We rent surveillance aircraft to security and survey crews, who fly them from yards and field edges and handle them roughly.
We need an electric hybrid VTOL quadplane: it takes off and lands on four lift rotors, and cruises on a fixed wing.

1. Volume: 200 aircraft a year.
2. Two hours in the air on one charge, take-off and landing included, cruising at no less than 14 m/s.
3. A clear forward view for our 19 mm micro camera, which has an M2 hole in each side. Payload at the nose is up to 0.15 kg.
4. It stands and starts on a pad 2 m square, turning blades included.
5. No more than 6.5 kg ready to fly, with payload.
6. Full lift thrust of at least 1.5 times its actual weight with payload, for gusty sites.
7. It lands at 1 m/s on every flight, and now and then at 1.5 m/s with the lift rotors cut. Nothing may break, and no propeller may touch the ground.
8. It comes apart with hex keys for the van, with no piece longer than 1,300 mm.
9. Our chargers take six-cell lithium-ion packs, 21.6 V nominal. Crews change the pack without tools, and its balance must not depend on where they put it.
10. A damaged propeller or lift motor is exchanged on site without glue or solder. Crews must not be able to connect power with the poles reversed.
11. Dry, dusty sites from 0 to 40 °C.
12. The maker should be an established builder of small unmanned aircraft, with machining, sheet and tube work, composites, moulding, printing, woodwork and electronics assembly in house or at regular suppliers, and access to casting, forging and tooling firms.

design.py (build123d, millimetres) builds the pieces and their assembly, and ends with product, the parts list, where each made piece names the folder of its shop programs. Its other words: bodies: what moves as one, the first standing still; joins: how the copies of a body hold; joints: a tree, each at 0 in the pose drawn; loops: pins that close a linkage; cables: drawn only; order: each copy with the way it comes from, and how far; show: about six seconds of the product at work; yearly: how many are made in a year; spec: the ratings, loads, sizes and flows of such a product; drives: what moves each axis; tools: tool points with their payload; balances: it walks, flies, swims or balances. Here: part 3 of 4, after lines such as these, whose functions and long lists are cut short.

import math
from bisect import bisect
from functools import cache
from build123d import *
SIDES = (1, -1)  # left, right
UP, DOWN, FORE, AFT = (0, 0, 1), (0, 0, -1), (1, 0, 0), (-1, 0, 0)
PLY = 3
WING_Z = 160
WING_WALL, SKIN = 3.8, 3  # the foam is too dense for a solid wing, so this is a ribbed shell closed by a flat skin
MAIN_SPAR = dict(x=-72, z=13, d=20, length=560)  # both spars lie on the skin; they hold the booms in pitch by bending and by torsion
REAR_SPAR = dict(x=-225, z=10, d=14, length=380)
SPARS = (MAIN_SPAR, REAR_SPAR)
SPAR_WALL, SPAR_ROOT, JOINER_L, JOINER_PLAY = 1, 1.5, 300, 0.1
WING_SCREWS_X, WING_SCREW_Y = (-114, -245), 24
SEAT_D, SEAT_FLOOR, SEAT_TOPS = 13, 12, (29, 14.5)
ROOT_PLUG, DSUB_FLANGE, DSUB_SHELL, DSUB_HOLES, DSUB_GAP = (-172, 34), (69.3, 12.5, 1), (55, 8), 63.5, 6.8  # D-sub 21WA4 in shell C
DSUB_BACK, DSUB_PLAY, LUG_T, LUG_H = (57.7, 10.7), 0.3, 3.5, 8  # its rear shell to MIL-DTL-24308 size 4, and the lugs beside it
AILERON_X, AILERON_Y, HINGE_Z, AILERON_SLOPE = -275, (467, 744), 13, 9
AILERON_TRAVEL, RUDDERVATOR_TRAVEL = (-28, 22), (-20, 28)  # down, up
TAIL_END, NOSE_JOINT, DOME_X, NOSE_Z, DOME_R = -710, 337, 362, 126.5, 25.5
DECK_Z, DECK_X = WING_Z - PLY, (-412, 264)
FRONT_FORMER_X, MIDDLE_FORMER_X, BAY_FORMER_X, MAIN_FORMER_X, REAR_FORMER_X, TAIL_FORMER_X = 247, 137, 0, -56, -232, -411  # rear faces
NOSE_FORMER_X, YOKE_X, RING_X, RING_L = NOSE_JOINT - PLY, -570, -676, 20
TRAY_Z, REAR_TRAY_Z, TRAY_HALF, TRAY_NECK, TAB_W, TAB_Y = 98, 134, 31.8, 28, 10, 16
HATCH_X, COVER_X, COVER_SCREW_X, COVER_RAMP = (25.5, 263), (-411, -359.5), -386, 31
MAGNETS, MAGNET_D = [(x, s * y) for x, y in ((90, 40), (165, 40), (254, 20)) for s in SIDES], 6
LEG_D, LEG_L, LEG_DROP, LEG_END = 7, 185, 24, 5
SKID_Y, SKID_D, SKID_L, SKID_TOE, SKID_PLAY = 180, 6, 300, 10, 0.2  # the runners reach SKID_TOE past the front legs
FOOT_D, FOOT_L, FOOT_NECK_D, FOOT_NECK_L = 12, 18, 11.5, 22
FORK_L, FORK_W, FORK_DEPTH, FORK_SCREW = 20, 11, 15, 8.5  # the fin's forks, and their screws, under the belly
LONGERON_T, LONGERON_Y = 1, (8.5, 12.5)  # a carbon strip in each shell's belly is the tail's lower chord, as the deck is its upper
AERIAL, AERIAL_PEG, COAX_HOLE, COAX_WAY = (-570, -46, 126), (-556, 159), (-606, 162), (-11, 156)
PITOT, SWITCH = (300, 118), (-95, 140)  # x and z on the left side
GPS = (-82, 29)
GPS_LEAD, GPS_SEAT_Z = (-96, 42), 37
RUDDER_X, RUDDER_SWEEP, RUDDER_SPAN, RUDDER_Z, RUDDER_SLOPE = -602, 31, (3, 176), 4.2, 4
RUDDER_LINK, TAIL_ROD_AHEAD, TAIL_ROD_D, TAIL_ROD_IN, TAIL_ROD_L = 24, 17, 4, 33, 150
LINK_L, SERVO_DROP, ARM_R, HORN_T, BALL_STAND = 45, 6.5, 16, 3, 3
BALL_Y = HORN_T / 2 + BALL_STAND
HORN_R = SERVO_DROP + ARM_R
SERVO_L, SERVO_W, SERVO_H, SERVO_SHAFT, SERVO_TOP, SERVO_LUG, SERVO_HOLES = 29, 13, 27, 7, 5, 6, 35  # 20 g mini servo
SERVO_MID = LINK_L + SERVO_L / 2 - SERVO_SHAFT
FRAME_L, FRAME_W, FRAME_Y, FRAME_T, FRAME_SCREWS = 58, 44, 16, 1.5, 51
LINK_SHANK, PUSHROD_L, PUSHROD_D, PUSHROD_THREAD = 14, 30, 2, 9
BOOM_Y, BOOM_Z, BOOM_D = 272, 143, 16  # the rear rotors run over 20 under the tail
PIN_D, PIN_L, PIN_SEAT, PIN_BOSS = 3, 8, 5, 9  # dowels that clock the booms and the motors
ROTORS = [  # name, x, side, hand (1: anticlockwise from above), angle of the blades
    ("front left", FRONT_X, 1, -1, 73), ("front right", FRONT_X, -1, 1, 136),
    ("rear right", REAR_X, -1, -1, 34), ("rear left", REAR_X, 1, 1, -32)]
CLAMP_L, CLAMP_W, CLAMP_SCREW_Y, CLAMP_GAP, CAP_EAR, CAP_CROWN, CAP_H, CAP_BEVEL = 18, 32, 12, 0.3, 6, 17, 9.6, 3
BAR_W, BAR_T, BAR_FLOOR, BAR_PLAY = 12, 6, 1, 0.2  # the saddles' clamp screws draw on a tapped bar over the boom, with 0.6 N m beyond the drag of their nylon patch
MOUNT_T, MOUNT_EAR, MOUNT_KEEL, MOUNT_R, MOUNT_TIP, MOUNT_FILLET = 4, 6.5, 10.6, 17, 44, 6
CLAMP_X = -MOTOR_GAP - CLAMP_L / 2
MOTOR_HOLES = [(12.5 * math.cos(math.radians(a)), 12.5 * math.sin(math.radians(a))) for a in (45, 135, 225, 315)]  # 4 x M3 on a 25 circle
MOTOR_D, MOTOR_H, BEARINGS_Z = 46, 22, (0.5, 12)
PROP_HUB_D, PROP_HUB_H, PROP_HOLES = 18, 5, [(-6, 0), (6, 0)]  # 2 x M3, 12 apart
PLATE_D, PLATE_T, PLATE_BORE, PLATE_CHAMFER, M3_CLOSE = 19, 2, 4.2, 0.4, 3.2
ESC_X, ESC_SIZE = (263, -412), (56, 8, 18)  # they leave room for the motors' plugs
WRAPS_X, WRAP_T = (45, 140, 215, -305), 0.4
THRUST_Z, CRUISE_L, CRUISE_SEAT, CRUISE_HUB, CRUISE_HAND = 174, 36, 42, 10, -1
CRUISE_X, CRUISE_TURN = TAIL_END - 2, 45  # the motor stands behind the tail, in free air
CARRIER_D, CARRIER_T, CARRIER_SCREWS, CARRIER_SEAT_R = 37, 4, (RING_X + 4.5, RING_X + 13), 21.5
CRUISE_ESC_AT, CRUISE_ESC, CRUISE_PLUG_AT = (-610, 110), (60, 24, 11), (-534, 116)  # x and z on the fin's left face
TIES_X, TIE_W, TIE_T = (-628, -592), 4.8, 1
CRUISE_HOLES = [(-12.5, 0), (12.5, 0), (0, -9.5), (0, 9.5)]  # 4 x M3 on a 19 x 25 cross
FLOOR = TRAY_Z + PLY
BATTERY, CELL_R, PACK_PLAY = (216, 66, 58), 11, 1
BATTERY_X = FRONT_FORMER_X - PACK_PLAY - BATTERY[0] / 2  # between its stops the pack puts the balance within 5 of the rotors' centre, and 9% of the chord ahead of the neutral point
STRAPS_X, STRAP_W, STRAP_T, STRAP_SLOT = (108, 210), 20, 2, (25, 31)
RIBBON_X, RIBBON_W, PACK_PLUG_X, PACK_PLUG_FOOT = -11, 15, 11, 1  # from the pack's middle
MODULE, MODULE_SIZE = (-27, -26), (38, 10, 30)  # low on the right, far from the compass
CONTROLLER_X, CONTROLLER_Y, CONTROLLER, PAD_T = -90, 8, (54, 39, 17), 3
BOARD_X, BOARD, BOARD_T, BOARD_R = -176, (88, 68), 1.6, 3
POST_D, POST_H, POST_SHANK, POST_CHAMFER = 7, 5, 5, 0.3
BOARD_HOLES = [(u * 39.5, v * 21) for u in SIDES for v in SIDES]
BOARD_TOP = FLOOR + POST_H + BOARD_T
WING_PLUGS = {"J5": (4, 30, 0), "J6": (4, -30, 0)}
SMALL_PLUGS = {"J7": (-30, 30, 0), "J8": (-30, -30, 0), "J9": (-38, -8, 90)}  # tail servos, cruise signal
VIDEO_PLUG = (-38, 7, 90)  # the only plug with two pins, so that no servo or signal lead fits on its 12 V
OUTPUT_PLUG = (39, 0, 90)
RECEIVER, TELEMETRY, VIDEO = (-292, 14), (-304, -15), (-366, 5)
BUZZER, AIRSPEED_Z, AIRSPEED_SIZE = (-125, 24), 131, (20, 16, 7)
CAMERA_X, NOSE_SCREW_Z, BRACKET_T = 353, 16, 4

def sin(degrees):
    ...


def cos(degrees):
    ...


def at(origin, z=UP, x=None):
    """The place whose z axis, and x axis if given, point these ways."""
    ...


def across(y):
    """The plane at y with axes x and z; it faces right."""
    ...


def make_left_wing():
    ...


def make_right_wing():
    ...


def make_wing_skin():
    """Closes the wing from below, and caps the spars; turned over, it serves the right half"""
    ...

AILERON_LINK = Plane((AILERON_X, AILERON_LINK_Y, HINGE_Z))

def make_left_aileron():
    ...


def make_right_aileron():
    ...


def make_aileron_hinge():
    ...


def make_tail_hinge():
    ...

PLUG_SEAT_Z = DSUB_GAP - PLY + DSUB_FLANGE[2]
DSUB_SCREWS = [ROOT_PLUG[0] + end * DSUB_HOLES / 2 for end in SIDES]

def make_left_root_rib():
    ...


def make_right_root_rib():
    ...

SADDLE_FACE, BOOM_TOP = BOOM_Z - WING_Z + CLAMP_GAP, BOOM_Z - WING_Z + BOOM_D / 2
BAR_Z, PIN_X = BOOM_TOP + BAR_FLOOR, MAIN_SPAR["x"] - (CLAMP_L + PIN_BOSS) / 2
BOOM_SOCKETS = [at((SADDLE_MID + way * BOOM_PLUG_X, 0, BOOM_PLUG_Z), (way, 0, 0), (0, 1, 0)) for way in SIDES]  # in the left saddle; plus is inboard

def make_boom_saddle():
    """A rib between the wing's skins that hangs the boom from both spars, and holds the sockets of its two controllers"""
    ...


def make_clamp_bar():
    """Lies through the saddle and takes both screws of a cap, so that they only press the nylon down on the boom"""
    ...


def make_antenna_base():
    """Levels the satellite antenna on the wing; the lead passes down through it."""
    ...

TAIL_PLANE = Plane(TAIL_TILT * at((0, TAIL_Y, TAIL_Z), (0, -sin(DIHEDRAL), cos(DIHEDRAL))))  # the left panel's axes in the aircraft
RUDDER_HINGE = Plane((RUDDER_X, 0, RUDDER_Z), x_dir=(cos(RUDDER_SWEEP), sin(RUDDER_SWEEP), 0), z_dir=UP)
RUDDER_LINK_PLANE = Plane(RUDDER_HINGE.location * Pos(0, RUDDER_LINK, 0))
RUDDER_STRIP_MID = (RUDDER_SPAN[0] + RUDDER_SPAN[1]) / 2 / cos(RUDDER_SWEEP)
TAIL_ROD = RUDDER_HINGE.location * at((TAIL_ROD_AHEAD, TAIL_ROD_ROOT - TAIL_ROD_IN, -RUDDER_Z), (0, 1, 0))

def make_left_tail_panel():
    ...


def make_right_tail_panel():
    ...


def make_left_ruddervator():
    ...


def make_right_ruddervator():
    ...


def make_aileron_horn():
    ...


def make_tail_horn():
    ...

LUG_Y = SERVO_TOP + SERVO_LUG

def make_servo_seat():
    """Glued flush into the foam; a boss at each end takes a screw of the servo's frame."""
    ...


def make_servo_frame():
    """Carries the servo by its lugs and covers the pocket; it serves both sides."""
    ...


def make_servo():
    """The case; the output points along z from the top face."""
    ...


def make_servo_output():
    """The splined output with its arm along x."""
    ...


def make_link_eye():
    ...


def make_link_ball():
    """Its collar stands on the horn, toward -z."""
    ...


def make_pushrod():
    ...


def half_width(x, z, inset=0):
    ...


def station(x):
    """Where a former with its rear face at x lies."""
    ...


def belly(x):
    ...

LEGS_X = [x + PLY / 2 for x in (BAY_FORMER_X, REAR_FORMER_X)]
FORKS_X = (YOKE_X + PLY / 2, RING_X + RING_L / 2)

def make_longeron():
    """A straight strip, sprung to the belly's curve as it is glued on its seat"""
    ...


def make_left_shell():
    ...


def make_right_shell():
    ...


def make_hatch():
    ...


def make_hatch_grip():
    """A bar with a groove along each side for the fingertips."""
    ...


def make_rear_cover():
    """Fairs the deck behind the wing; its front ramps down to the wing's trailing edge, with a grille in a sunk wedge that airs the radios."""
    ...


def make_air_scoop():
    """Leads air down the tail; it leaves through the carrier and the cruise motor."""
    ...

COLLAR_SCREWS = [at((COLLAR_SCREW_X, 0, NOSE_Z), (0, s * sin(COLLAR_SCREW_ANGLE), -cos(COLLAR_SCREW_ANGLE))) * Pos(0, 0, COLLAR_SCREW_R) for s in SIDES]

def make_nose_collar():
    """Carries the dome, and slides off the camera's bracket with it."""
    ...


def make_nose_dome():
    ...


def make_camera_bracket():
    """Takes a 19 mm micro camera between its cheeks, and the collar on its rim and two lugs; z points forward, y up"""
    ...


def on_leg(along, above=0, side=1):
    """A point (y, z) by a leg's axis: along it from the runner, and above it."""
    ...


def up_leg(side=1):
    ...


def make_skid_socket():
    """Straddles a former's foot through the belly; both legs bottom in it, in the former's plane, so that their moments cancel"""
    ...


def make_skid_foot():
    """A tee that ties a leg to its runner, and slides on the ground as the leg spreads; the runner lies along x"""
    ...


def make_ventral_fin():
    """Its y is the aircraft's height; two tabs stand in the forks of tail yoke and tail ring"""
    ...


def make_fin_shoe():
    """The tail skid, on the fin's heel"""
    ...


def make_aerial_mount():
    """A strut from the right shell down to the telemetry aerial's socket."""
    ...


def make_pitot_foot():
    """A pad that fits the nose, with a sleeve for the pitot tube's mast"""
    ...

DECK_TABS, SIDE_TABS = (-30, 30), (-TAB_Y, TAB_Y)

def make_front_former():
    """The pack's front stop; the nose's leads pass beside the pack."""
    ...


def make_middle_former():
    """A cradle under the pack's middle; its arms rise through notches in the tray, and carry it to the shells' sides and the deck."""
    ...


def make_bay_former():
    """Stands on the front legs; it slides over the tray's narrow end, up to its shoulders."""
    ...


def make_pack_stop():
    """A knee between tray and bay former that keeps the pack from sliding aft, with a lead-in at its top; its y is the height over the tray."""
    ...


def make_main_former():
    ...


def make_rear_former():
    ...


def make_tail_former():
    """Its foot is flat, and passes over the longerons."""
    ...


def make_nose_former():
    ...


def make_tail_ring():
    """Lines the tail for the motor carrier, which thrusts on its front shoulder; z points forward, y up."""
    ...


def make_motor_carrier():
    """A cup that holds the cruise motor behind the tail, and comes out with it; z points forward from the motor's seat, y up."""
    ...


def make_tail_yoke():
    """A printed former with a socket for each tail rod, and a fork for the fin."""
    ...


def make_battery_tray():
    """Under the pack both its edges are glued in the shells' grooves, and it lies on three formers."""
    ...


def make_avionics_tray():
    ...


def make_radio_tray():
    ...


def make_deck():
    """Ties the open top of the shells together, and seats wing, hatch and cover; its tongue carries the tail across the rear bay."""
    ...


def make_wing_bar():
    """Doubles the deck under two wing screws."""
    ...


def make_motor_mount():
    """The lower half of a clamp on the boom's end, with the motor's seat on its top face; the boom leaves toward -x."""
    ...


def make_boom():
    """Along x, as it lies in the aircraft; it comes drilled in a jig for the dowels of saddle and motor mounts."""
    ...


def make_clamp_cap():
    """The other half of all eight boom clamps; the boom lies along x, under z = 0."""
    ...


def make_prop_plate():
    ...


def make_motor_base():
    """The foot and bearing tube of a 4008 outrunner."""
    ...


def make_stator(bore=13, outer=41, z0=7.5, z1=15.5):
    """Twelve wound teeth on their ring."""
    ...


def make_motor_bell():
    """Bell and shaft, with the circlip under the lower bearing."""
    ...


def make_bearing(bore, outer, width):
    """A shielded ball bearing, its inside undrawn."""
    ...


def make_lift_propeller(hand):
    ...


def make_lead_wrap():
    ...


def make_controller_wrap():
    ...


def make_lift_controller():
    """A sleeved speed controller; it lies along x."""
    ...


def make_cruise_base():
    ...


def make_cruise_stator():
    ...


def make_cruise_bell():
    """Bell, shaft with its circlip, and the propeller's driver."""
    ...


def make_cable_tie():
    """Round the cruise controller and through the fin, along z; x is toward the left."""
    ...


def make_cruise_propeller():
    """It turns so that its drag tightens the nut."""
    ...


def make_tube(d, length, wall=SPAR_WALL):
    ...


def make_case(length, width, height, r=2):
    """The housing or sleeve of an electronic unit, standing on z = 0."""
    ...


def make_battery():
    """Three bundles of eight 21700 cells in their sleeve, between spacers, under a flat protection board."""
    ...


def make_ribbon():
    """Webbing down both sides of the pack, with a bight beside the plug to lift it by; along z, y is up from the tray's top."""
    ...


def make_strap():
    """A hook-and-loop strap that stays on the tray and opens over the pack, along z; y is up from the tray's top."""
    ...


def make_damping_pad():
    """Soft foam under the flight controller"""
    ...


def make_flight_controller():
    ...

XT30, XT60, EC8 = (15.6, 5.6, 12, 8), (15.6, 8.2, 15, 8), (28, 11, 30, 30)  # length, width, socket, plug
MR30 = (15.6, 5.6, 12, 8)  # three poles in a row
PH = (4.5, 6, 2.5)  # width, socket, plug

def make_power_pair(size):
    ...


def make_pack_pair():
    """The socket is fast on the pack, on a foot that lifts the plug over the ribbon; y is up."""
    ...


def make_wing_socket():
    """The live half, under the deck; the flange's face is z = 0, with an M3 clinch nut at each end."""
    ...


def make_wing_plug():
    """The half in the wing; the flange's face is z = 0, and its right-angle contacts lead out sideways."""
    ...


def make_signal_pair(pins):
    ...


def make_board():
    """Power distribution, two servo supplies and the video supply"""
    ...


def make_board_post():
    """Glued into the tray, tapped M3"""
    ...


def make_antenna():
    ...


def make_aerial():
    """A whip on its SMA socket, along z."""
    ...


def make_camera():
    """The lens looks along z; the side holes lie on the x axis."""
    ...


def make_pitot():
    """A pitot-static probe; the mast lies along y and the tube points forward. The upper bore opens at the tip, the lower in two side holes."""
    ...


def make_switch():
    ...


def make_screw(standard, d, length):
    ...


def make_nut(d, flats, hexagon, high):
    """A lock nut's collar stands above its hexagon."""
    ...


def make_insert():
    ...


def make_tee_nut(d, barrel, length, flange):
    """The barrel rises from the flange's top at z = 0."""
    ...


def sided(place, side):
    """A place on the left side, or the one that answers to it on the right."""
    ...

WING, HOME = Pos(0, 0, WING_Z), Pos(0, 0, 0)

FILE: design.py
TAILS = [sided(TAIL_PLANE.location, s) for s in SIDES]
SURFACES = [  # name, side, the linkage's axes, travel
    *((f"{name} aileron", s, sided(WING * AILERON_LINK.location, s), AILERON_TRAVEL) for name, s in zip(("left", "right"), SIDES)),
    *((f"{name} ruddervator", s, sided(TAIL_PLANE.location * RUDDER_LINK_PLANE.location, s), RUDDERVATOR_TRAVEL) for name, s in zip(("left", "right"), SIDES))]
LINKS = [(s, link) for _, s, link, _ in SURFACES]


def on_link(side, link, x, y, z, way=FORE):
    """A place in a linkage, y outward along the hinge; its own z points inward."""
    return link * at((x, side * y, z), (0, -side, 0), way)


def at_link_ends(y):
    """Eight places on the ball links' axes: horn, then servo arm, for each surface."""
    return [on_link(s, link, x, y, -HORN_R, way) for s, link in LINKS for x, way in ((0, FORE), (LINK_L, AFT))]


MOUNTS = [at((x, s * BOOM_Y, BOOM_Z - CLAMP_GAP), UP, (math.copysign(1, x), 0, 0)) for _, x, s, _, _ in ROTORS]
BELLS = [Pos(mount.position) * Rot(0, 0, rotor[4]) for mount, rotor in zip(MOUNTS, ROTORS)]
SADDLE_CAPS = [at((spar["x"], s * BOOM_Y, BOOM_Z - CLAMP_GAP), DOWN) for s in SIDES for spar in (MAIN_SPAR, REAR_SPAR)]
MOUNT_CAPS = [mount * Pos(CLAMP_X, 0, 2 * CLAMP_GAP) for mount in MOUNTS]
ESCS = [(ESC_X[x < 0], s) for _, x, s, _, _ in ROTORS]
ESC_Y = BOOM_Y - BOOM_D / 2 - ESC_SIZE[1] / 2
MOTOR_SOCKETS = [at((x + math.copysign(ESC_SIZE[0] / 2, x), s * ESC_Y, BOOM_Z), (math.copysign(1, x), 0, 0), UP) for x, s in ESCS]  # on the controllers' ends
CRUISE = at((CRUISE_X, 0, THRUST_Z), AFT, (0, 1, 0)) * Rot(0, 0, CRUISE_TURN)
PUSHER_X = CRUISE_X - CRUISE_SEAT - CRUISE_HUB
FRAMES = [link * at((SERVO_MID, 0, -SERVO_W), UP, (s, 0, 0)) for s, link in LINKS]
WING_SCREWS = [(x, s * WING_SCREW_Y) for x in WING_SCREWS_X for s in SIDES]
CAMERA = at((CAMERA_X, 0, NOSE_Z), FORE, (0, 1, 0))
PACK_TOP = FLOOR + BATTERY[2]
PACK_SOCKET = at((BATTERY_X + PACK_PLUG_X + EC8[2], 0, PACK_TOP + PACK_PLUG_FOOT + EC8[1] / 2), AFT, (0, -1, 0))
CRUISE_SOCKET = at((CRUISE_PLUG_AT[0], (PLY + XT60[1]) / 2, CRUISE_PLUG_AT[1]), AFT, DOWN)
SADDLES = [Pos(0, s * BOOM_Y, WING_Z) for s in SIDES]
SADDLE_SOCKETS = [sided(SADDLES[0] * socket, s) for s in SIDES for socket in BOOM_SOCKETS]
ROOT_SOCKETS = [at((ROOT_PLUG[0], s * ROOT_PLUG[1], DECK_Z), UP, (s, 0, 0)) for s in SIDES]
ROOT_SCREWS = [(x, s * ROOT_PLUG[1]) for s in SIDES for x in DSUB_SCREWS]
LEGS = [(x, s) for s in SIDES for x in LEGS_X]
FIN_SCREWS = [(x, belly(x) - FORK_SCREW) for x in FORKS_X]


def on_board(plugs, z=0):
    return [Pos(BOARD_X + u, v, BOARD_TOP + z) * Rot(0, 0, turn) for u, v, turn in plugs]


def on_boom(x, side):
    """A place on a boom's axis with z along it and x toward the fuselage."""
    return at((x, side * BOOM_Y, BOOM_Z), FORE, (0, -side, 0))


if __name__ == "__main__":
    skin, aileron_hinge, tail_hinge, saddle = make_wing_skin(), make_aileron_hinge(), make_tail_hinge(), make_boom_saddle()
    skid, leg, skid_socket, foot, pack_stop = make_tube(SKID_D, SKID_L), make_tube(LEG_D, LEG_L, 0), make_skid_socket(), make_skid_foot(), make_pack_stop()
    servo_seat, washer, wing_bar, post, strap, tie = make_servo_seat(), make_tube(7, 0.5, 1.9), make_wing_bar(), make_board_post(), make_strap(), make_cable_tie()
    main_spar, rear_spar = (make_tube(spar["d"], spar["length"]) for spar in SPARS)
    main_joiner, rear_joiner = (make_tube(spar["d"] - 2 * SPAR_WALL - JOINER_PLAY, JOINER_L, wall) for spar, wall in zip(SPARS, (SPAR_WALL, 0)))  # the rear one is solid, to keep the rear blades off the tail
    tail_rod, longeron, boom, dowel = make_tube(TAIL_ROD_D, TAIL_ROD_L, 0), make_longeron(), make_boom(), make_tube(PIN_D, PIN_L, 0)
    aileron_horn, tail_horn, servo_frame, servo, output = make_aileron_horn(), make_tail_horn(), make_servo_frame(), make_servo(), make_servo_output()
    eye, ball, pushrod, rod_nut = make_link_eye(), make_link_ball(), make_pushrod(), make_nut(2, 4, 1.6, 1.6)
    mount, cap, plate, controller = make_motor_mount(), make_clamp_cap(), make_prop_plate(), make_lift_controller()
    base, stator, bell, bearing, cruise_bearing = make_motor_base(), make_stator(), make_motor_bell(), make_bearing(4, 9, 4), make_bearing(5, 11, 5)
    propellers = {hand: make_lift_propeller(hand) for hand in SIDES}
    lead_wrap, controller_wrap = make_lead_wrap(), make_controller_wrap()
    xt30, xt60, ec8, wing_socket, wing_plug = make_power_pair(XT30), make_power_pair(XT60), make_pack_pair(), make_wing_socket(), make_wing_plug()
    mr30 = make_power_pair(MR30)
    ph2, ph3, ph5, ph10 = (make_signal_pair(pins) for pins in (2, 3, 5, 10))
    bar, saddle_screw, plug_nut = make_clamp_bar(), make_screw("ISO4762", 3, 20), make_nut(3, 5.5, 2.4, 2.4)
    fin_screw, fin_nut = make_screw("ISO4762", 3, 16), make_nut(3, 5.5, 2.4, 4)
    wing_screw, cap_screw, link_screw, camera_screw = (make_screw("ISO4762", *size) for size in ((4, 20), (3, 12), (2, 12), (2, 5)))
    button_screw, tapping_screw, link_nut = make_screw("ISO7380", 3, 8), make_screw("TAPPING", 2.2, 6.5), make_nut(2, 4, 1.6, 2.2)
    wing_nut, small_nut, insert, magnet = make_tee_nut(4, 5.5, 5.8, 15), make_tee_nut(3, 4.2, 2.8, 10), make_insert(), make_tube(MAGNET_D, 2, 0)

    assembly = Compound(children=[
        HOME * make_left_shell(),  # Left shell-1
        HOME * make_right_shell(),  # Right shell-1
        *[Pos(0, y, 0) * longeron for y in (0, -sum(LONGERON_Y))],  # Longeron
        HOME * make_hatch(),  # Hatch-1
        HOME * make_hatch_grip(),  # Hatch grip-1
        HOME * make_rear_cover(),  # Rear cover-1
        HOME * make_air_scoop(),  # Air scoop-1
        HOME * make_nose_collar(),  # Nose collar-1
        at((DOME_X, 0, NOSE_Z), FORE) * make_nose_dome(),  # Nose dome-1
        *[at((LEGS_X[0] + SKID_TOE, s * SKID_Y, FOOT_D / 2), AFT) * skid for s in SIDES],  # Skid
        *[at((x, *on_leg(LEG_END, side=s)), up_leg(s)) * leg for x, s in LEGS],  # Skid leg
        *[at((x, s * SKID_Y, FOOT_D / 2), UP, (s, 0, 0)) * foot for x, s in LEGS],  # Skid foot
        *[Pos(x, 0, 0) * skid_socket for x in LEGS_X],  # Skid socket
        across(PLY / 2).location * make_ventral_fin(),  # Ventral fin-1
        HOME * make_fin_shoe(),  # Fin shoe-1
        *[at((x, FORK_W / 2, z), (0, 1, 0)) * fin_screw for x, z in FIN_SCREWS],  # Fin screw
        *[at((x, -FORK_W / 2, z), (0, -1, 0)) * fin_nut for x, z in FIN_SCREWS],  # Fin nut
        HOME * make_aerial_mount(),  # Aerial mount-1
        station(NOSE_FORMER_X) * make_nose_former(),  # Nose former-1
        station(FRONT_FORMER_X) * make_front_former(),  # Front former-1
        station(MIDDLE_FORMER_X) * make_middle_former(),  # Middle former-1
        station(BAY_FORMER_X) * make_bay_former(),  # Bay former-1
        station(MAIN_FORMER_X) * make_main_former(),  # Main former-1
        station(REAR_FORMER_X) * make_rear_former(),  # Rear former-1
        station(TAIL_FORMER_X) * make_tail_former(),  # Tail former-1
        station(RING_X) * Pos(0, THRUST_Z, 0) * make_tail_ring(),  # Tail ring-1
        HOME * make_tail_yoke(),  # Tail yoke-1
        Pos(0, 0, TRAY_Z) * make_battery_tray(),  # Battery tray-1
        *[Pos(0, 0, FLOOR) * across(y + PLY / 2).location * pack_stop for y in SIDE_TABS],  # Pack stop
        Pos(0, 0, TRAY_Z) * make_avionics_tray(),  # Avionics tray-1
        Pos(0, 0, REAR_TRAY_Z) * make_radio_tray(),  # Radio tray-1
        Pos(0, 0, DECK_Z) * make_deck(),  # Deck-1
        *[Pos(x, 0, DECK_Z - PLY) * wing_bar for x in WING_SCREWS_X],  # Wing bar
        *[Pos(x, y, DECK_Z - PLY) * wing_nut for x, y in WING_SCREWS],  # Wing tee nut
        *[at((NOSE_FORMER_X, 0, NOSE_Z + s * NOSE_SCREW_Z), FORE) * small_nut for s in SIDES],  # Small tee nut
        Pos(COVER_SCREW_X, 0, DECK_Z) * small_nut,  # Small tee nut-3
        *[Pos(x, y, z) * magnet for z in (WING_Z - 2, WING_Z) for x, y in MAGNETS],  # Magnet
        WING * make_left_wing(),  # Left wing-1
        WING * make_right_wing(),  # Right wing-1
        WING * skin,  # Wing skin-1
        at((0, 0, WING_Z + SKIN), DOWN) * skin,  # Wing skin-2
        *[WING * at((MAIN_SPAR["x"], s * SPAR_ROOT, MAIN_SPAR["z"]), (0, s, 0)) * main_spar for s in SIDES],  # Main spar
        *[WING * at((REAR_SPAR["x"], s * SPAR_ROOT, REAR_SPAR["z"]), (0, s, 0)) * rear_spar for s in SIDES],  # Rear spar
        WING * at((MAIN_SPAR["x"], -JOINER_L / 2, MAIN_SPAR["z"]), (0, 1, 0)) * main_joiner,  # Main joiner-1
        WING * at((REAR_SPAR["x"], -JOINER_L / 2, REAR_SPAR["z"]), (0, 1, 0)) * rear_joiner,  # Rear joiner-1
        WING * make_left_root_rib(),  # Left root rib-1
        WING * make_right_root_rib(),  # Right root rib-1
        *[place * wing_socket for place in ROOT_SOCKETS],  # Wing socket
        *[place * Pos(0, 0, DSUB_GAP) * wing_plug for place in ROOT_SOCKETS],  # Wing plug
        *[Pos(x, y, WING_Z) * button_screw for x, y in ROOT_SCREWS],  # Socket screw
        *[at((x, y, DECK_Z + DSUB_GAP), DOWN) * button_screw for x, y in ROOT_SCREWS],  # Plug screw
        *[Pos(x, y, WING_Z + PLUG_SEAT_Z + LUG_T) * Rot(0, 0, 30) * plug_nut for x, y in ROOT_SCREWS],  # Plug nut
        *[Pos(x, y, WING_Z + SEAT_FLOOR) * wing_screw for x, y in WING_SCREWS],  # Wing screw
        *[place * saddle for place in SADDLES],  # Boom saddle
        *[place * xt30[0] for place in SADDLE_SOCKETS],  # Boom socket
        *[place * Pos(0, 0, XT30[2]) * xt30[1] for place in SADDLE_SOCKETS],  # Boom plug
        WING * make_left_aileron(),  # Left aileron-1
        WING * make_right_aileron(),  # Right aileron-1
        *[Pos(AILERON_X, s * sum(AILERON_Y) / 2, WING_Z + HINGE_Z) * Rot(0, -AILERON_SLOPE, 0) * aileron_hinge for s in SIDES],  # Aileron hinge
        TAILS[0] * make_left_tail_panel(),  # Left tail panel-1
        TAILS[1] * make_right_tail_panel(),  # Right tail panel-1
        TAILS[0] * make_left_ruddervator(),  # Left ruddervator-1
        TAILS[1] * make_right_ruddervator(),  # Right ruddervator-1
        *[sided(TAILS[0] * RUDDER_HINGE.location * Pos(0, RUDDER_STRIP_MID, 0) * Rot(0, -RUDDER_SLOPE, 0), s) * tail_hinge for s in SIDES],  # Tail hinge
        *[sided(TAILS[0] * TAIL_ROD, s) * tail_rod for s in SIDES],  # Tail rod
        *[link * aileron_horn for _, link in LINKS[:2]],  # Aileron horn
        *[link * tail_horn for _, link in LINKS[2:]],  # Tail horn
        *[place * servo_seat for place in FRAMES],  # Servo seat
        *[place * servo_frame for place in FRAMES],  # Servo frame
        *[place * at((end * FRAME_SCREWS / 2, FRAME_Y, -FRAME_T), DOWN) * tapping_screw for place in FRAMES for end in SIDES],  # Frame screw
        *[on_link(s, link, LINK_L, SERVO_TOP, -SERVO_DROP) * servo for s, link in LINKS],  # Servo
        *[on_link(s, link, LINK_L, SERVO_TOP, -SERVO_DROP, DOWN) * output for s, link in LINKS],  # Servo output
        *[on_link(s, link, SERVO_MID + end * SERVO_HOLES / 2, LUG_Y, -SERVO_DROP) * tapping_screw for s, link in LINKS for end in SIDES],  # Servo screw
        *[link * at(((LINK_L - PUSHROD_L) / 2, -s * BALL_Y, -HORN_R), FORE) * pushrod for s, link in LINKS],  # Pushrod
        *[place * eye for place in at_link_ends(-BALL_Y)],  # Link eye
        *[place * at((LINK_SHANK, 0, 0), FORE) * rod_nut for place in at_link_ends(-BALL_Y)],  # Pushrod nut
        *[place * ball for place in at_link_ends(-BALL_Y)],  # Link ball
        *[place * link_screw for place in at_link_ends(-BALL_Y - 2)],  # Link screw
        *[place * Rot(180, 0, 0) * link_nut for place in at_link_ends(HORN_T / 2)],  # Link nut
        *[Pos(0, s * BOOM_Y, BOOM_Z) * boom for s in SIDES],  # Boom
        *[place * Pos(CLAMP_X, 0, -MOUNT_KEEL) * dowel for place in MOUNTS],  # Boom dowel
        *[place * Pos(PIN_X, 0, BOOM_TOP + PIN_SEAT - PIN_L) * dowel for place in SADDLES],  # Boom dowel
        *[place * mount for place in MOUNTS],  # Motor mount
        *[place * cap for place in MOUNT_CAPS + SADDLE_CAPS],  # Clamp cap
        *[place * Pos(0, s * CLAMP_SCREW_Y, CAP_EAR) * cap_screw for place in MOUNT_CAPS for s in SIDES],  # Clamp screw
        *[place * Pos(0, s * CLAMP_SCREW_Y, CAP_EAR) * saddle_screw for place in SADDLE_CAPS for s in SIDES],  # Saddle screw
        *[place * Pos(spar["x"], 0, BAR_Z) * bar for place in SADDLES for spar in SPARS],  # Clamp bar
        *[place * base for place in MOUNTS],  # Lift motor base
        *[place * stator for place in MOUNTS],  # Lift motor stator
        *[place * Pos(0, 0, z) * bearing for place in MOUNTS for z in BEARINGS_Z],  # Lift motor bearing
        *[place * bell for place in BELLS],  # Lift motor bell
        *[place * at((x, y, -MOUNT_T), DOWN) * button_screw for place in MOUNTS for x, y in MOTOR_HOLES],  # Motor screw
        *[place * Pos(0, 0, MOTOR_H) * propellers[-1] for place in BELLS[0::2]],  # Clockwise propeller
        *[place * Pos(0, 0, MOTOR_H) * propellers[1] for place in BELLS[1::2]],  # Anticlockwise propeller
        *[place * Pos(0, 0, MOTOR_H + PROP_HUB_H) * plate for place in BELLS],  # Propeller plate
        *[place * Pos(x, y, MOTOR_H + PROP_HUB_H + PLATE_T) * cap_screw for place in BELLS for x, y in PROP_HOLES],  # Propeller screw
        *[Pos(x, s * ESC_Y, BOOM_Z) * controller for x, s in ESCS],  # Lift controller
        *[place * mr30[0] for place in MOTOR_SOCKETS],  # Motor socket
        *[place * Pos(0, 0, MR30[2]) * mr30[1] for place in MOTOR_SOCKETS],  # Motor plug
        *[on_boom(x, s) * controller_wrap for x, s in ESCS],  # Controller wrap
        *[on_boom(x, s) * lead_wrap for s in SIDES for x in WRAPS_X],  # Lead wrap
        station(CRUISE_X) * Pos(0, THRUST_Z, 0) * make_motor_carrier(),  # Motor carrier-1
        *[at((x, CARRIER_D / 2 - 0.15, THRUST_Z), (0, 1, 0)) * insert for x in CARRIER_SCREWS],  # Insert
        *[at((x, CARRIER_SEAT_R, THRUST_Z), (0, 1, 0)) * button_screw for x in CARRIER_SCREWS],  # Carrier screw
        CRUISE * make_cruise_base(),  # Cruise motor base-1
        CRUISE * make_cruise_stator(),  # Cruise motor stator-1
        *[CRUISE * Pos(0, 0, z) * cruise_bearing for z in (1, 24)],  # Cruise motor bearing
        CRUISE * make_cruise_bell(),  # Cruise motor bell-1
        *[CRUISE * at((x, y, -CARRIER_T), DOWN) * washer for x, y in CRUISE_HOLES],  # Motor washer
        *[CRUISE * at((x, y, -CARRIER_T - 0.5), DOWN) * button_screw for x, y in CRUISE_HOLES],  # Motor screw
        at((PUSHER_X, 0, THRUST_Z), FORE, (0, cos(50), sin(50))) * make_cruise_propeller(),  # Cruise propeller-1
        at((PUSHER_X, 0, THRUST_Z), AFT) * make_tube(10, 1, 2.35),  # Propeller washer-1
        at((PUSHER_X - 1, 0, THRUST_Z), AFT) * make_nut(5, 8, 4.7, 6.2),  # Propeller nut-1
        at((CRUISE_ESC_AT[0], PLY / 2, CRUISE_ESC_AT[1]), (0, 1, 0)) * make_case(*CRUISE_ESC, 3),  # Cruise controller-1
        *[at((x, 0, CRUISE_ESC_AT[1]), FORE, (0, 1, 0)) * tie for x in TIES_X],  # Cable tie
        Pos(BATTERY_X, 0, FLOOR) * make_battery(),  # Battery-1
        *[at((x, 0, FLOOR), FORE, (0, 1, 0)) * strap for x in STRAPS_X],  # Battery strap
        at((BATTERY_X + RIBBON_X, 0, FLOOR), FORE, (0, 1, 0)) * make_ribbon(),  # Battery ribbon-1
        Pos(*MODULE, FLOOR) * make_case(*MODULE_SIZE),  # Power module-1
        *[Pos(BOARD_X + u, v, FLOOR) * post for u, v in BOARD_HOLES],  # Board post
        Pos(BOARD_X, 0, FLOOR + POST_H) * make_board(),  # Distribution board-1
        *[Pos(BOARD_X + u, v, BOARD_TOP) * button_screw for u, v in BOARD_HOLES],  # Board screw
        PACK_SOCKET * ec8[0],  # Battery socket-1
        PACK_SOCKET * Pos(0, 0, EC8[2]) * ec8[1],  # Battery plug-1
        CRUISE_SOCKET * xt60[0],  # Power socket-1
        CRUISE_SOCKET * Pos(0, 0, XT60[2]) * xt60[1],  # Power plug-1
        *[place * ph5[0] for place in on_board(WING_PLUGS.values())],  # Wing signal socket
        *[place * ph5[1] for place in on_board(WING_PLUGS.values(), PH[1])],  # Wing signal plug
        *[place * ph3[0] for place in on_board(SMALL_PLUGS.values())],  # Small socket
        *[place * ph3[1] for place in on_board(SMALL_PLUGS.values(), PH[1])],  # Small plug
        on_board([VIDEO_PLUG])[0] * ph2[0],  # Video supply socket-1
        on_board([VIDEO_PLUG], PH[1])[0] * ph2[1],  # Video supply plug-1
        on_board([OUTPUT_PLUG])[0] * ph10[0],  # Output socket-1
        on_board([OUTPUT_PLUG], PH[1])[0] * ph10[1],  # Output plug-1
        Pos(CONTROLLER_X, CONTROLLER_Y, FLOOR) * make_damping_pad(),  # Damping pad-1
        Pos(CONTROLLER_X, CONTROLLER_Y, FLOOR + PAD_T) * make_flight_controller(),  # Flight controller-1
        Pos(*BUZZER, FLOOR) * make_tube(12, 8, 5),  # Buzzer-1
        at((SWITCH[0], half_width(*SWITCH), SWITCH[1]), (0, 1, 0)) * make_switch(),  # Safety switch-1
        Pos(*RECEIVER, REAR_TRAY_Z + PLY) * make_case(30, 18, 7),  # Receiver-1
        Pos(*TELEMETRY, REAR_TRAY_Z + PLY) * make_case(45, 22, 8),  # Telemetry radio-1
        Pos(*VIDEO, REAR_TRAY_Z + PLY) * make_case(30, 24, 7),  # Video transmitter-1
        at(AERIAL, FORE) * make_aerial(),  # Telemetry aerial-1
        WING * make_antenna_base(),  # Antenna base-1
        WING * Pos(*GPS, GPS_SEAT_Z) * make_antenna(),  # Satellite antenna-1
        HOME * make_pitot_foot(),  # Pitot foot-1
        Pos(PITOT[0], half_width(*PITOT), PITOT[1]) * make_pitot(),  # Pitot tube-1
        at((FRONT_FORMER_X + PLY, 0, AIRSPEED_Z), FORE, (0, 1, 0)) * make_case(*AIRSPEED_SIZE),  # Airspeed sensor-1
        at((NOSE_JOINT, 0, NOSE_Z), FORE, (0, 1, 0)) * make_camera_bracket(),  # Camera bracket-1
        CAMERA * make_camera(),  # Camera-1
        *[CAMERA * at((s * 11.6, 0, 0), (s, 0, 0)) * camera_screw for s in SIDES],  # Camera screw
        *[at((NOSE_JOINT + BRACKET_T, 0, NOSE_Z + s * NOSE_SCREW_Z), FORE) * button_screw for s in SIDES],  # Nose screw
        *[place * tapping_screw for place in COLLAR_SCREWS],  # Collar screw
        Pos(COVER_SCREW_X, 0, WING_Z + 4) * button_screw,  # Cover screw-1
    ])


# ---------------------------------------------------------------- product

CAMOUFLAGE, DARK, BLACK, WHITE = "#957a76 plastic", "#43292d plastic", "black plastic", "white plastic"
CARBON = dict(material="carbon fibre", finish="#2b2224 plastic")


def made(material, finish, *names, **more):
    return {name: {"folder": name.lower().replace(" ", "_"), "material": material, "finish": finish, **more} for name in names}


def bought(what, grams, finish=BLACK, **more):
    return {"bought": what, "grams": grams, "finish": finish, **more}


def thread(d, start, end, male=False):
    return {"male": male, "d": d, "pitch": {2: 0.4, 3: 0.5, 4: 0.7, 5: 0.8}[d], "from": list(start), "to": list(end)}


def copies(name, *numbers):
    return [f"{name}-{n}" for n in numbers]


def pair(name, k):
    """Copies 2k - 1 and 2k."""
    return copies(name, 2 * k - 1, 2 * k)


def joined(kind, one, others):
    return [[one, other, kind] for other in others]


def put(names, way=None, travel=40, **more):
    step = {"put": [names] if isinstance(names, str) else list(names), **more}
    return {**step, "from": list(way), "travel": travel} if way else step


def group(name, *steps):
    return {"group": name, "steps": list(steps)}


def way_of(place, way):
    """A direction of a place, in the aircraft."""
    return list((place * Pos(*way)).position - place.position)


LIFT_MOTOR = "brushless outrunner motor 4008 470 rpm/V 22 V 480 W"
CRUISE_MOTOR = "brushless outrunner motor 2820 600 rpm/V 22 V 750 W"
SERVO, BALL_LINK = "metal-geared mini servo 6 V 0.35 N m", "ball link M2"
PROPELLERS = ["Clockwise propeller-1", "Anticlockwise propeller-1", "Clockwise propeller-2", "Anticlockwise propeller-2"]
FLAPS = ["Left aileron-1", "Right aileron-1", "Left ruddervator-1", "Right ruddervator-1"]
PANELS = ["Left wing-1", "Right wing-1", "Left tail panel-1", "Right tail panel-1"]
HORNS = [*copies("Aileron horn", 1, 2), *copies("Tail horn", 1, 2)]
STRIPS = [*copies("Aileron hinge", 1, 2), *copies("Tail hinge", 1, 2)]
SHELLS = ["Left shell-1", "Right shell-1"]
DECK_MAGNETS, HATCH_MAGNETS = copies("Magnet", *range(1, 7)), copies("Magnet", *range(7, 13))
BOARD_CONNECTORS = [*(("Wing signal", n) for n in (1, 2)), *(("Small", n) for n in (1, 2, 3)), ("Video supply", 1), ("Output", 1)]
ROOT_RIBS = ["Left root rib-1", "Right root rib-1"]
FORMER_NAMES = [f"{name} former" for name in ("Nose", "Front", "Middle", "Bay", "Main", "Rear", "Tail")]

PIECES = {
    **made("foam", CAMOUFLAGE, "Left shell", "Right shell", "Hatch", "Left wing", "Right wing", "Wing skin", "Left tail panel", "Right tail panel"),
    **made("foam", DARK, "Left aileron", "Right aileron", "Left ruddervator", "Right ruddervator"),
    **made("foam", "grey foam", "Damping pad"),
    **made("PET", "clear", "Aileron hinge", "Tail hinge", flexible=True),
    **made("plywood", "plywood", *FORMER_NAMES, "Battery tray", "Pack stop", "Avionics tray", "Radio tray", "Wing bar"),
    **made("plywood", "#957a76 paint", "Deck"), **made("plywood", "white paint", "Ventral fin"),
    **made("PA12", WHITE, "Hatch grip", "Rear cover", "Nose collar", "Antenna base", "Left root rib", "Right root rib", "Fin shoe", "Tail yoke", "Aileron horn", "Tail horn"),
    **made("PA12", BLACK, "Boom saddle", "Servo seat", "Servo frame", "Tail ring", "Motor carrier", "Skid socket", "Skid foot", "Aerial mount", "Pitot foot", "Camera bracket"),
    **made("PA12", "#a89a9a plastic", "Air scoop"),
    **made("PETG", "clear", "Nose dome"),
    **made("aluminium 6061-T6", "black anodised aluminium", "Clamp cap", "Propeller plate"),
    **made("aluminium 6061-T6", "black anodised aluminium", "Motor mount", threads=[thread(3, (CLAMP_X, s * CLAMP_SCREW_Y, 0), (CLAMP_X, s * CLAMP_SCREW_Y, -MOUNT_EAR)) for s in SIDES]),
    **made("aluminium 6061-T6", "aluminium", "Board post"),
    **made("aluminium 6061-T6", "aluminium", "Clamp bar", threads=[thread(3, (0, s * CLAMP_SCREW_Y, 0), (0, s * CLAMP_SCREW_Y, BAR_T)) for s in SIDES]),
    **made("stainless steel 304", "stainless steel", "Pushrod"),
    **made("FR4", "green", "Distribution board"),
    "Main spar": bought("roll-wrapped carbon tube 20 x 18 x 560, half its plies at 45 degrees", 52, **CARBON),
    "Rear spar": bought("roll-wrapped carbon tube 14 x 12 x 380, half its plies at 45 degrees", 24, **CARBON),
    "Main joiner": bought("telescopic carbon tube 17.9 x 15.9 x 300", 25, **CARBON), "Rear joiner": bought("pultruded carbon rod, ground to 11.9 x 300", 53, **CARBON),
    "Boom": bought("carbon tube 16 x 14 x 880, cut and drilled", 64, **CARBON), "Tail rod": bought("carbon rod 4 x 150", 3, **CARBON),
    "Longeron": bought("pultruded carbon strip 4 x 1 x 330", 2, **CARBON),
    "Skid": bought("carbon tube 6 x 4 x 300", 7, **CARBON), "Skid leg": bought("pultruded glass-fibre rod 7 x 185", 14, material="glass fibre"),
    "Lift motor base": bought(LIFT_MOTOR, 10, "black anodised aluminium", material="aluminium", threads=[thread(3, (x, y, 0), (x, y, 4)) for x, y in MOTOR_HOLES]),
    "Lift motor stator": bought(LIFT_MOTOR, 48, "copper", material="copper"),
    "Lift motor bearing": bought(LIFT_MOTOR, 1, "steel", material="steel"),
    "Lift motor bell": bought(LIFT_MOTOR, 28, "#3a1519 paint", material="steel", threads=[thread(3, (x, y, MOTOR_H), (x, y, MOTOR_H - 5.5)) for x, y in PROP_HOLES]),
    "Clockwise propeller": bought("carbon propeller 13 x 6.5 CW", 14, "#4a3436 plastic", material="carbon fibre"),
    "Anticlockwise propeller": bought("carbon propeller 13 x 6.5 CCW", 14, "#4a3436 plastic", material="carbon fibre"),
    "Lift controller": bought("brushless speed controller 6S 40 A", 22),
    "Controller wrap": bought("self-adhesive rubber tape 34 wide", 1, material="rubber"), "Lead wrap": bought("self-adhesive rubber tape 15 wide", 0.4, material="rubber"),
    "Cruise motor base": bought(CRUISE_MOTOR, 14, "black anodised aluminium", material="aluminium", threads=[thread(3, (x, y, 0), (x, y, 5)) for x, y in CRUISE_HOLES]),
    "Cruise motor stator": bought(CRUISE_MOTOR, 62, "copper", material="copper"),
    "Cruise motor bearing": bought(CRUISE_MOTOR, 2, "steel", material="steel"),
    "Cruise motor bell": bought(CRUISE_MOTOR, 52, "black anodised aluminium", material="steel", threads=[thread(5, (0, 0, CRUISE_SEAT + CRUISE_HUB + 8.5), (0, 0, CRUISE_SEAT + 6), True)]),
    "Cruise propeller": bought("carbon propeller 11 x 7 pusher", 20, **CARBON),
    "Cruise controller": bought("brushless speed controller 6S 50 A", 40, "aluminium"),
    "Servo": bought(SERVO, 18), "Servo output": bought(SERVO, 2, WHITE),
    "Link eye": bought(BALL_LINK, 0.3, material="PA6", threads=[thread(2, (LINK_SHANK, 0, 0), (LINK_SHANK - 8, 0, 0))]),
    "Link ball": bought(BALL_LINK, 0.4, "brass", material="brass"),
    "Battery": bought("lithium-ion battery 6S4P 21.6 V 20 Ah 180 A with protection board and thermistor", 1730, "#2857a8 plastic"),
    "Battery strap": bought("rubberised hook-and-loop strap 20 x 300", 6, "black fabric", material="fabric"),
    "Battery ribbon": bought("webbing 15 x 180", 2, "red fabric", material="fabric"), "Cable tie": bought("cable tie 4.8 x 120", 0.6, material="PA6"),
    "Power module": bought("power module 6S 200 A with 150 A fuse, current sensor and 5 V 3 A output", 30),
    "Battery socket": bought("EC8 socket, 2 poles 150 A", 13, "blue plastic"), "Battery plug": bought("EC8 plug, 2 poles 150 A", 13, "blue plastic"),
    "Power socket": bought("XT60I socket, 2 poles 60 A peak and a signal pin", 3.5, "yellow plastic"), "Power plug": bought("XT60I plug, 2 poles 60 A peak and a signal pin", 3.5, "yellow plastic"),
    "Boom socket": bought("XT30 (2+2) socket, 2 poles 30 A peak and 2 signal pins", 1.5), "Boom plug": bought("XT30 (2+2) plug, 2 poles 30 A peak and 2 signal pins", 1.5),
    "Motor socket": bought("MR30 socket, 3 poles 30 A peak", 1.5, "yellow plastic"), "Motor plug": bought("MR30 plug, 3 poles 30 A peak", 1.5, "yellow plastic"),
    "Wing socket": bought("D-sub 21WA4 socket, 4 poles 30 A and 17 signal pins", 20, "zinc steel", threads=[thread(3, (s * DSUB_HOLES / 2, 0, 0), (s * DSUB_HOLES / 2, 0, -4)) for s in SIDES]),
    "Wing plug": bought("D-sub 21WA4 plug, 4 poles 30 A and 17 signal pins", 19, "zinc steel"),
    "Wing signal socket": bought("JST PH connector pair, 5 pins", 0.3, WHITE), "Wing signal plug": bought("JST PH connector pair, 5 pins", 0.2, WHITE),
    "Small socket": bought("JST PH connector pair, 3 pins", 0.2, WHITE), "Small plug": bought("JST PH connector pair, 3 pins", 0.1, WHITE),
    "Video supply socket": bought("JST PH connector pair, 2 pins", 0.2, WHITE), "Video supply plug": bought("JST PH connector pair, 2 pins", 0.1, WHITE),
    "Output socket": bought("JST PH connector pair, 10 pins", 0.6, WHITE), "Output plug": bought("JST PH connector pair, 10 pins", 0.4, WHITE),
    "Flight controller": bought("flight controller 5 V 2 W with gyroscopes, accelerometers and barometer", 40, "dark grey plastic"),
    "Buzzer": bought("piezo buzzer 5 V 12 mm", 2), "Safety switch": bought("safety push switch 3.3 V with lamp", 3),
    "Receiver": bought("pilot's receiver 2.4 GHz 5 V 0.5 W", 6), "Telemetry radio": bought("telemetry radio 868 MHz 5 V 1 W", 16, "dark grey plastic"),
    "Video transmitter": bought("video transmitter 5.8 GHz 12 V 3 W with its aerial", 14, "red anodised aluminium"),
    "Telemetry aerial": bought("whip aerial 868 MHz on an SMA socket", 10, "#ddd5cf plastic"),
    "Satellite antenna": bought("satellite receiver with compass 5 V 0.5 W, 50 mm", 32, DARK),
    "Pitot tube": bought("pitot-static tube 5 mm with mast", 6, "aluminium", material="aluminium"), "Airspeed sensor": bought("differential pressure sensor 5 V", 5),
    "Camera": bought("micro camera 19 mm 12 V 1 W", 12, threads=[thread(2, (s * 9.5, 0, 0), (s * 5.5, 0, 0)) for s in SIDES]),
    "Wing tee nut": bought("tee nut DIN 1624 M4 x 6", 1.8, "zinc steel", material="steel", threads=[thread(4, (0, 0, -1), (0, 0, 5.8))]),
    "Small tee nut": bought("low pronged tee nut M3 x 3", 0.8, "zinc steel", material="steel", threads=[thread(3, (0, 0, -1), (0, 0, 2.8))]),
    "Magnet": {"bought": "MAGNET 6x2"}, "Insert": {"bought": "INSERT M3x5"},
    "Wing screw": {"bought": "ISO4762 M4x20"}, "Clamp screw": {"bought": "ISO4762 M3x12"}, "Propeller screw": {"bought": "ISO4762 M3x12"},
    "Link screw": {"bought": "ISO4762 M2x12"}, "Link nut": {"bought": "ISO10511 M2"}, "Pushrod nut": {"bought": "ISO4032 M2"}, "Camera screw": {"bought": "ISO4762 M2x5"},
    **{name: {"bought": "ISO7380 M3x8"} for name in ("Motor screw", "Carrier screw", "Board screw", "Nose screw", "Cover screw", "Socket screw", "Plug screw")},
    "Saddle screw": {"bought": "ISO4762 M3x20"}, "Plug nut": {"bought": "ISO4032 M3"},
    "Fin screw": {"bought": "ISO4762 M3x16"}, "Fin nut": {"bought": "ISO10511 M3"}, "Boom dowel": {"bought": "ISO2338 3x8"},
    **{name: {"bought": "TAPPING 2.2x6.5"} for name in ("Servo screw", "Frame screw", "Collar screw")},
    "Motor washer": {"bought": "ISO7089 M3"}, "Propeller washer": {"bought": "ISO7089 M5"}, "Propeller nut": {"bought": "ISO7040 M5"},
}

BODIES = {"airframe": ["Left shell-1"], "cruise rotor": ["Cruise motor bell-1", "Cruise propeller-1", "Propeller washer-1", "Propeller nut-1"]}
JOINTS = [{"name": "cruise", "type": "hinge", "on": "airframe", "moves": "cruise rotor", "at": [CRUISE_X - 15, 0, THRUST_Z], "axis": FORE}]

DRIVES = [{"joint": "cruise", "by": ["Cruise motor stator-1", "Cruise motor bell-1"], "rated": 0.35, "peak": 0.55, "speed": 60000}]
LOOPS = []
for k, (name, x, side, hand, _) in enumerate(ROTORS, 1):
    BODIES[f"{name} rotor"] = [f"Lift motor bell-{k}", PROPELLERS[k - 1], f"Propeller plate-{k}", *pair("Propeller screw", k)]
    JOINTS.append({"name": name, "type": "hinge", "on": "airframe", "moves": f"{name} rotor", "at": [x, side * BOOM_Y, BOOM_Z + 8], "axis": [0, 0, hand]})
    DRIVES.append({"joint": name, "by": [f"Lift motor stator-{k}", f"Lift motor bell-{k}"], "rated": 0.28, "peak": 0.45, "speed": 46800})

LEVERAGE = HORN_R / ARM_R  # from the servo (0.15 N m held, 0.35 stalled, 430 degrees a second) to its surface
for k, (name, side, link, travel) in enumerate(SURFACES, 1):
    axis = way_of(link, (0, 1, 0))
    horn_end, arm_end = (list(on_link(side, link, x, -BALL_Y, -HORN_R).position) for x in (0, LINK_L))
    BODIES[name] = [FLAPS[k - 1], HORNS[k - 1], *(f"Link {part}-{2 * k - 1}" for part in ("ball", "screw", "nut"))]
    BODIES[f"{name} arm"] = [f"Servo output-{k}", *(f"Link {part}-{2 * k}" for part in ("ball", "screw", "nut"))]
    BODIES[f"{name} rod"] = [f"Pushrod-{k}", *pair("Link eye", k), *pair("Pushrod nut", k)]
    JOINTS += [
        {"name": name, "type": "hinge", "on": "airframe", "moves": name, "at": list(link.position), "axis": axis, "range": travel, "flexes": STRIPS[k - 1]},
        {"name": f"{name} servo", "type": "hinge", "on": "airframe", "moves": f"{name} arm", "at": list(on_link(side, link, LINK_L, SERVO_TOP, -SERVO_DROP).position), "axis": axis},
        {"name": f"{name} link", "type": "hinge", "on": f"{name} arm", "moves": f"{name} rod", "at": arm_end, "axis": axis}]
    LOOPS.append({"between": [f"{name} rod", name], "at": horn_end, "axis": axis})
    DRIVES.append({"joint": name, "by": [f"Servo-{k}", f"Servo output-{k}"], "rated": round(0.15 * LEVERAGE, 2), "peak": round(0.35 * LEVERAGE, 2), "speed": round(430 / LEVERAGE)})

# The screws of lift propellers, lift motors, wing and boom saddles have a dry nylon patch; every other screw that runs into metal gets threadlocker, which isn't listed
JOINS = [
    [*SHELLS, "glue"],
    *(join for shell in SHELLS for join in joined("glue", shell, [f"{n}-1" for n in ("Deck", "Battery tray", *FORMER_NAMES, "Tail ring", "Tail yoke")])),
    *joined("glue", "Battery tray-1", ["Front former-1", "Middle former-1", "Bay former-1", "Main former-1", "Power module-1", *pair("Pack stop", 1)]),
    *joined("glue", "Bay former-1", ["Skid socket-1", *pair("Pack stop", 1)]), ["Front former-1", "Airspeed sensor-1", "glue"], ["Rear former-1", "Skid socket-2", "glue"],
    *joined("glue", "Avionics tray-1", ["Main former-1", "Rear former-1", "Damping pad-1", "Buzzer-1", *copies("Board post", 1, 2, 3, 4)]),
    *joined("glue", "Radio tray-1", ["Rear former-1", "Tail former-1", "Receiver-1", "Telemetry radio-1", "Video transmitter-1"]),
    *joined("glue", "Deck-1", [*(f"{n}-1" for n in FORMER_NAMES[1:]), *copies("Wing bar", 1, 2), *DECK_MAGNETS]),
    *(join for k in (1, 2) for join in joined("press", f"Wing bar-{k}", pair("Wing tee nut", k))),
    *joined("press", "Nose former-1", pair("Small tee nut", 1)), ["Deck-1", "Small tee nut-3", "press"], *joined("press", "Motor carrier-1", pair("Insert", 1)),
    *joined("glue", "Hatch-1", ["Hatch grip-1", *HATCH_MAGNETS]),
    *([below, above, "magnet"] for below, above in zip(DECK_MAGNETS, HATCH_MAGNETS)),
    *joined("glue", "Left shell-1", ["Air scoop-1", "Pitot foot-1", "Safety switch-1", "Left tail panel-1"]),
    *joined("glue", "Right shell-1", ["Aerial mount-1", "Right tail panel-1"]),
    *joined("glue", "Ventral fin-1", ["Fin shoe-1", "Cruise controller-1", "Power socket-1"]), ["Power socket-1", "Power plug-1", "press"],
    *(join for k in (1, 2) for join in joined("tie", f"Cable tie-{k}", ["Cruise controller-1", "Ventral fin-1"])),
    *joined("glue", "Battery-1", ["Battery socket-1", "Battery ribbon-1"]), ["Battery socket-1", "Battery plug-1", "press"],
    ["Aerial mount-1", "Telemetry aerial-1", "glue"], ["Pitot foot-1", "Pitot tube-1", "glue"], ["Nose collar-1", "Nose dome-1", "glue"],
    ["Damping pad-1", "Flight controller-1", "glue"], *joined("glue", "Antenna base-1", ["Left wing-1", "Satellite antenna-1"]),
    *joined("solder", "Distribution board-1", [f"{name} socket-{n}" for name, n in BOARD_CONNECTORS]),
    *(join for k in (1, 2) for join in joined("tie", f"Battery strap-{k}", ["Battery-1", "Battery tray-1"])),
    ["Main spar-1", "Main joiner-1", "glue"], ["Rear spar-1", "Rear joiner-1", "glue"],
]
for k in (1, 2):
    JOINS += [
        *joined("glue", PANELS[k - 1], [f"Wing skin-{k}", f"Main spar-{k}", f"Rear spar-{k}", f"Boom saddle-{k}", ROOT_RIBS[k - 1]]),
        *(join for spar in (f"Main spar-{k}", f"Rear spar-{k}") for join in joined("glue", spar, [ROOT_RIBS[k - 1], f"Boom saddle-{k}"])),
        *joined("glue", f"Boom saddle-{k}", [f"Wing skin-{k}", f"Boom dowel-{k + 4}", *pair("Boom socket", k), *pair("Clamp bar", k)]),
        *joined("clamp", f"Boom-{k}", [f"Boom saddle-{k}", *pair("Clamp cap", k + 2)]),
        *joined("glue", f"Boom-{k}", copies("Lead wrap", *range(4 * k - 3, 4 * k + 1))),
        *joined("glue", f"Skid-{k}", pair("Skid foot", k)), *joined("glue", f"Skid socket-{k}", copies("Skid leg", k, k + 2)),
        *joined("glue", f"Tail rod-{k}", [PANELS[k + 1], "Tail yoke-1"]), [SHELLS[k - 1], f"Longeron-{k}", "glue"],
        [f"Servo seat-{k}", f"Wing skin-{k}", "glue"], [f"Servo seat-{k + 2}", PANELS[k + 1], "glue"]]
for k, (_, _, side, _, _) in enumerate(ROTORS, 1):
    boom_copy = f"Boom-{1 if side > 0 else 2}"
    JOINS += [*joined("clamp", boom_copy, [f"Motor mount-{k}", f"Clamp cap-{k}"]), *joined("glue", f"Controller wrap-{k}", [boom_copy, f"Lift controller-{k}"]),
              *joined("glue", STRIPS[k - 1], [PANELS[k - 1], FLAPS[k - 1]]), [HORNS[k - 1], FLAPS[k - 1], "glue"],
              [f"Motor mount-{k}", f"Boom dowel-{k}", "press"], [f"Boom socket-{k}", f"Boom plug-{k}", "press"],
              [f"Lift controller-{k}", f"Motor socket-{k}", "solder"], [f"Motor socket-{k}", f"Motor plug-{k}", "press"], [f"Skid leg-{k}", f"Skid foot-{k}", "glue"]]


def surface_steps(k):
    """Hinges surface k to its panel, and fits its servo and linkage."""
    name, side, link, _ = SURFACES[k - 1]
    up, down, inward, outward, fore, aft = (way_of(link, way) for way in (UP, DOWN, (0, -side, 0), (0, side, 0), FORE, AFT))
    return [
        group(f"{name} flap", put(FLAPS[k - 1]), put(HORNS[k - 1], down, 10), put(STRIPS[k - 1], up, 10)),
        put(f"@{name} flap", up, 40),
        group(f"{name} drive", put(f"Servo frame-{k}"), put([f"Servo-{k}", f"Servo output-{k}"], up, 30), put(pair("Servo screw", k), inward, 10)),
        put(f"Servo seat-{k}", down, 15), put(f"@{name} drive", down, 25), put(pair("Frame screw", k), down, 10),
        group(f"{name} linkage", put(f"Pushrod-{k}"), *(step for n, way in ((2 * k - 1, aft), (2 * k, fore))
                                                         for step in (put(f"Pushrod nut-{n}", way, 10), put([f"Link eye-{n}", f"Link ball-{n}"], way, 10)))),
        put(f"@{name} linkage", inward, 10), put(pair("Link screw", k), inward, 14), put(pair("Link nut", k), outward, 6)]


def lift_drive_steps(k):
    outer = FORE if ROTORS[k - 1][1] > 0 else AFT
    motor = [f"Lift motor base-{k}", f"Lift motor stator-{k}", *pair("Lift motor bearing", k), f"Lift motor bell-{k}"]
    return [group(f"lift drive {k}", put(f"Motor mount-{k}"), put(f"Boom dowel-{k}", DOWN, 12), put(motor, UP, 10), put(copies("Motor screw", *range(4 * k - 3, 4 * k + 1)), DOWN, 10)),
            put(f"@lift drive {k}", DOWN, 40), put(f"Clamp cap-{k}", UP, 30), put(pair("Clamp screw", k), UP, 12),
            group(f"lift controller {k}", put(f"Lift controller-{k}"), put(f"Motor socket-{k}", outer, 10)),
            put(f"@lift controller {k}", (0, -ROTORS[k - 1][2], 0), 10), put(f"Controller wrap-{k}", in_place="wound"), put(f"Motor plug-{k}", outer, 10)]


def wing_steps(k, side, name):
    """A wing half with its spars, aileron and boom."""
    inward, outward = (0, -side, 0), (0, side, 0)
    drives = [step for n, rotor in enumerate(ROTORS, 1) if rotor[2] == side for step in lift_drive_steps(n)]
    ends = list(zip((2 * k - 1, 2 * k), (FORE, AFT)))
    return group(
        f"{name} wing", put(PANELS[k - 1]),
        group(f"{name} spars", put(ROOT_RIBS[k - 1]), put(pair("Plug nut", k), UP, 10), put(f"Wing plug-{k}", DOWN, 20), put(pair("Plug screw", k), DOWN, 10),
              put([f"Main spar-{k}", f"Rear spar-{k}"], outward, 40),
              group(f"{name} saddle", put(f"Boom saddle-{k}"), put(pair("Clamp bar", k), outward, 35), put(f"Boom dowel-{k + 4}", DOWN, 10),
                    *(put(f"Boom socket-{n}", way, 15) for n, way in ends)),
              put(f"@{name} saddle", outward, 310)),
        put(f"@{name} spars", DOWN, 40), put(f"Wing skin-{k}", DOWN, 30), *surface_steps(k), *(put(f"Boom plug-{n}", way, 10) for n, way in ends),
        group(f"{name} boom", put(f"Boom-{k}"), *drives, put(copies("Lead wrap", *range(4 * k - 3, 4 * k + 1)), in_place="wound")),
        put(f"@{name} boom", DOWN, 50), put(pair("Clamp cap", k + 2), DOWN, 15), put(copies("Saddle screw", *range(4 * k - 3, 4 * k + 1)), DOWN, 22))


def tail_steps(k, name):
    return [group(f"{name} tail", put(PANELS[k + 1]), put(f"Tail rod-{k}", way_of(TAILS[k - 1], DOWN), 15), *surface_steps(k + 2)),
            put(f"@{name} tail", way_of(sided(TAILS[0] * TAIL_ROD, SIDES[k - 1]), UP), 50)]


LEFT, RIGHT = (0, 1, 0), (0, -1, 0)
ORDER = [
    put("Left shell-1"), put("Longeron-1", RIGHT, 20),
    group("frame", put("Battery tray-1"), put("Bay former-1", AFT, 65), put("Middle former-1", DOWN, 65), put(pair("Pack stop", 1), UP, 10), put("Front former-1", FORE, 10),
          put("Main former-1", AFT, 10), put("Avionics tray-1", AFT, 10), put("Rear former-1", AFT, 10),
          put("Radio tray-1", AFT, 10), put("Tail former-1", AFT, 10), put(copies("Board post", 1, 2, 3, 4), UP, 10), put(pair("Skid socket", 1), DOWN, 20),
          put(pair("Battery strap", 1), in_place="threaded"),
          group("board", put("Distribution board-1"), *(put([f"{name} socket-{n}", f"{name} plug-{n}"], UP, 10) for name, n in BOARD_CONNECTORS)),
          put("@board", UP, 70), put(copies("Board screw", 1, 2, 3, 4), UP, 10),
          put(["Damping pad-1", "Buzzer-1", "Power module-1", "Receiver-1", "Telemetry radio-1", "Video transmitter-1"], UP, 70), put("Flight controller-1", UP, 70),
          put("Airspeed sensor-1", FORE, 10),
          group("deck", put("Deck-1"), put(copies("Wing bar", 1, 2), DOWN, 10), put([*copies("Wing tee nut", 1, 2, 3, 4), "Small tee nut-3"], DOWN, 10), put(DECK_MAGNETS, UP, 10),
                put(pair("Wing socket", 1), DOWN, 10), put(copies("Socket screw", 1, 2, 3, 4), UP, 10)),
          put("@deck", UP, 20)),
    put("@frame", RIGHT, 70),
    group("nose former", put("Nose former-1"), put(pair("Small tee nut", 1), AFT, 10)), put("@nose former", RIGHT, 40), put(["Tail yoke-1", "Tail ring-1"], RIGHT, 40),
    group("right shell", put("Right shell-1"), put("Longeron-2", LEFT, 20)), put("@right shell", RIGHT, 70),
    group("cruise drive", put("Motor carrier-1"), put(pair("Insert", 1), LEFT, 10),
          put(["Cruise motor base-1", "Cruise motor stator-1", *pair("Cruise motor bearing", 1), "Cruise motor bell-1"], AFT, 10),
          put(copies("Motor washer", 1, 2, 3, 4), FORE, 55), put(copies("Motor screw", 17, 18, 19, 20), FORE, 60)),
    put("@cruise drive", AFT, 60), put(pair("Carrier screw", 1), LEFT, 15),
    group("fin", put("Ventral fin-1"), put("Fin shoe-1", DOWN, 15), put(["Cruise controller-1", "Power socket-1"], LEFT, 10), put("Power plug-1", AFT, 10), put(pair("Cable tie", 1), in_place="tied")),
    put("@fin", DOWN, 25), put(pair("Fin screw", 1), LEFT, 20), put(pair("Fin nut", 1), RIGHT, 10),
    put(["Air scoop-1", "Pitot foot-1", "Safety switch-1"], LEFT, 30), put("Pitot tube-1", LEFT, 30),
    put("Aerial mount-1", RIGHT, 30), put("Telemetry aerial-1", FORE, 20),
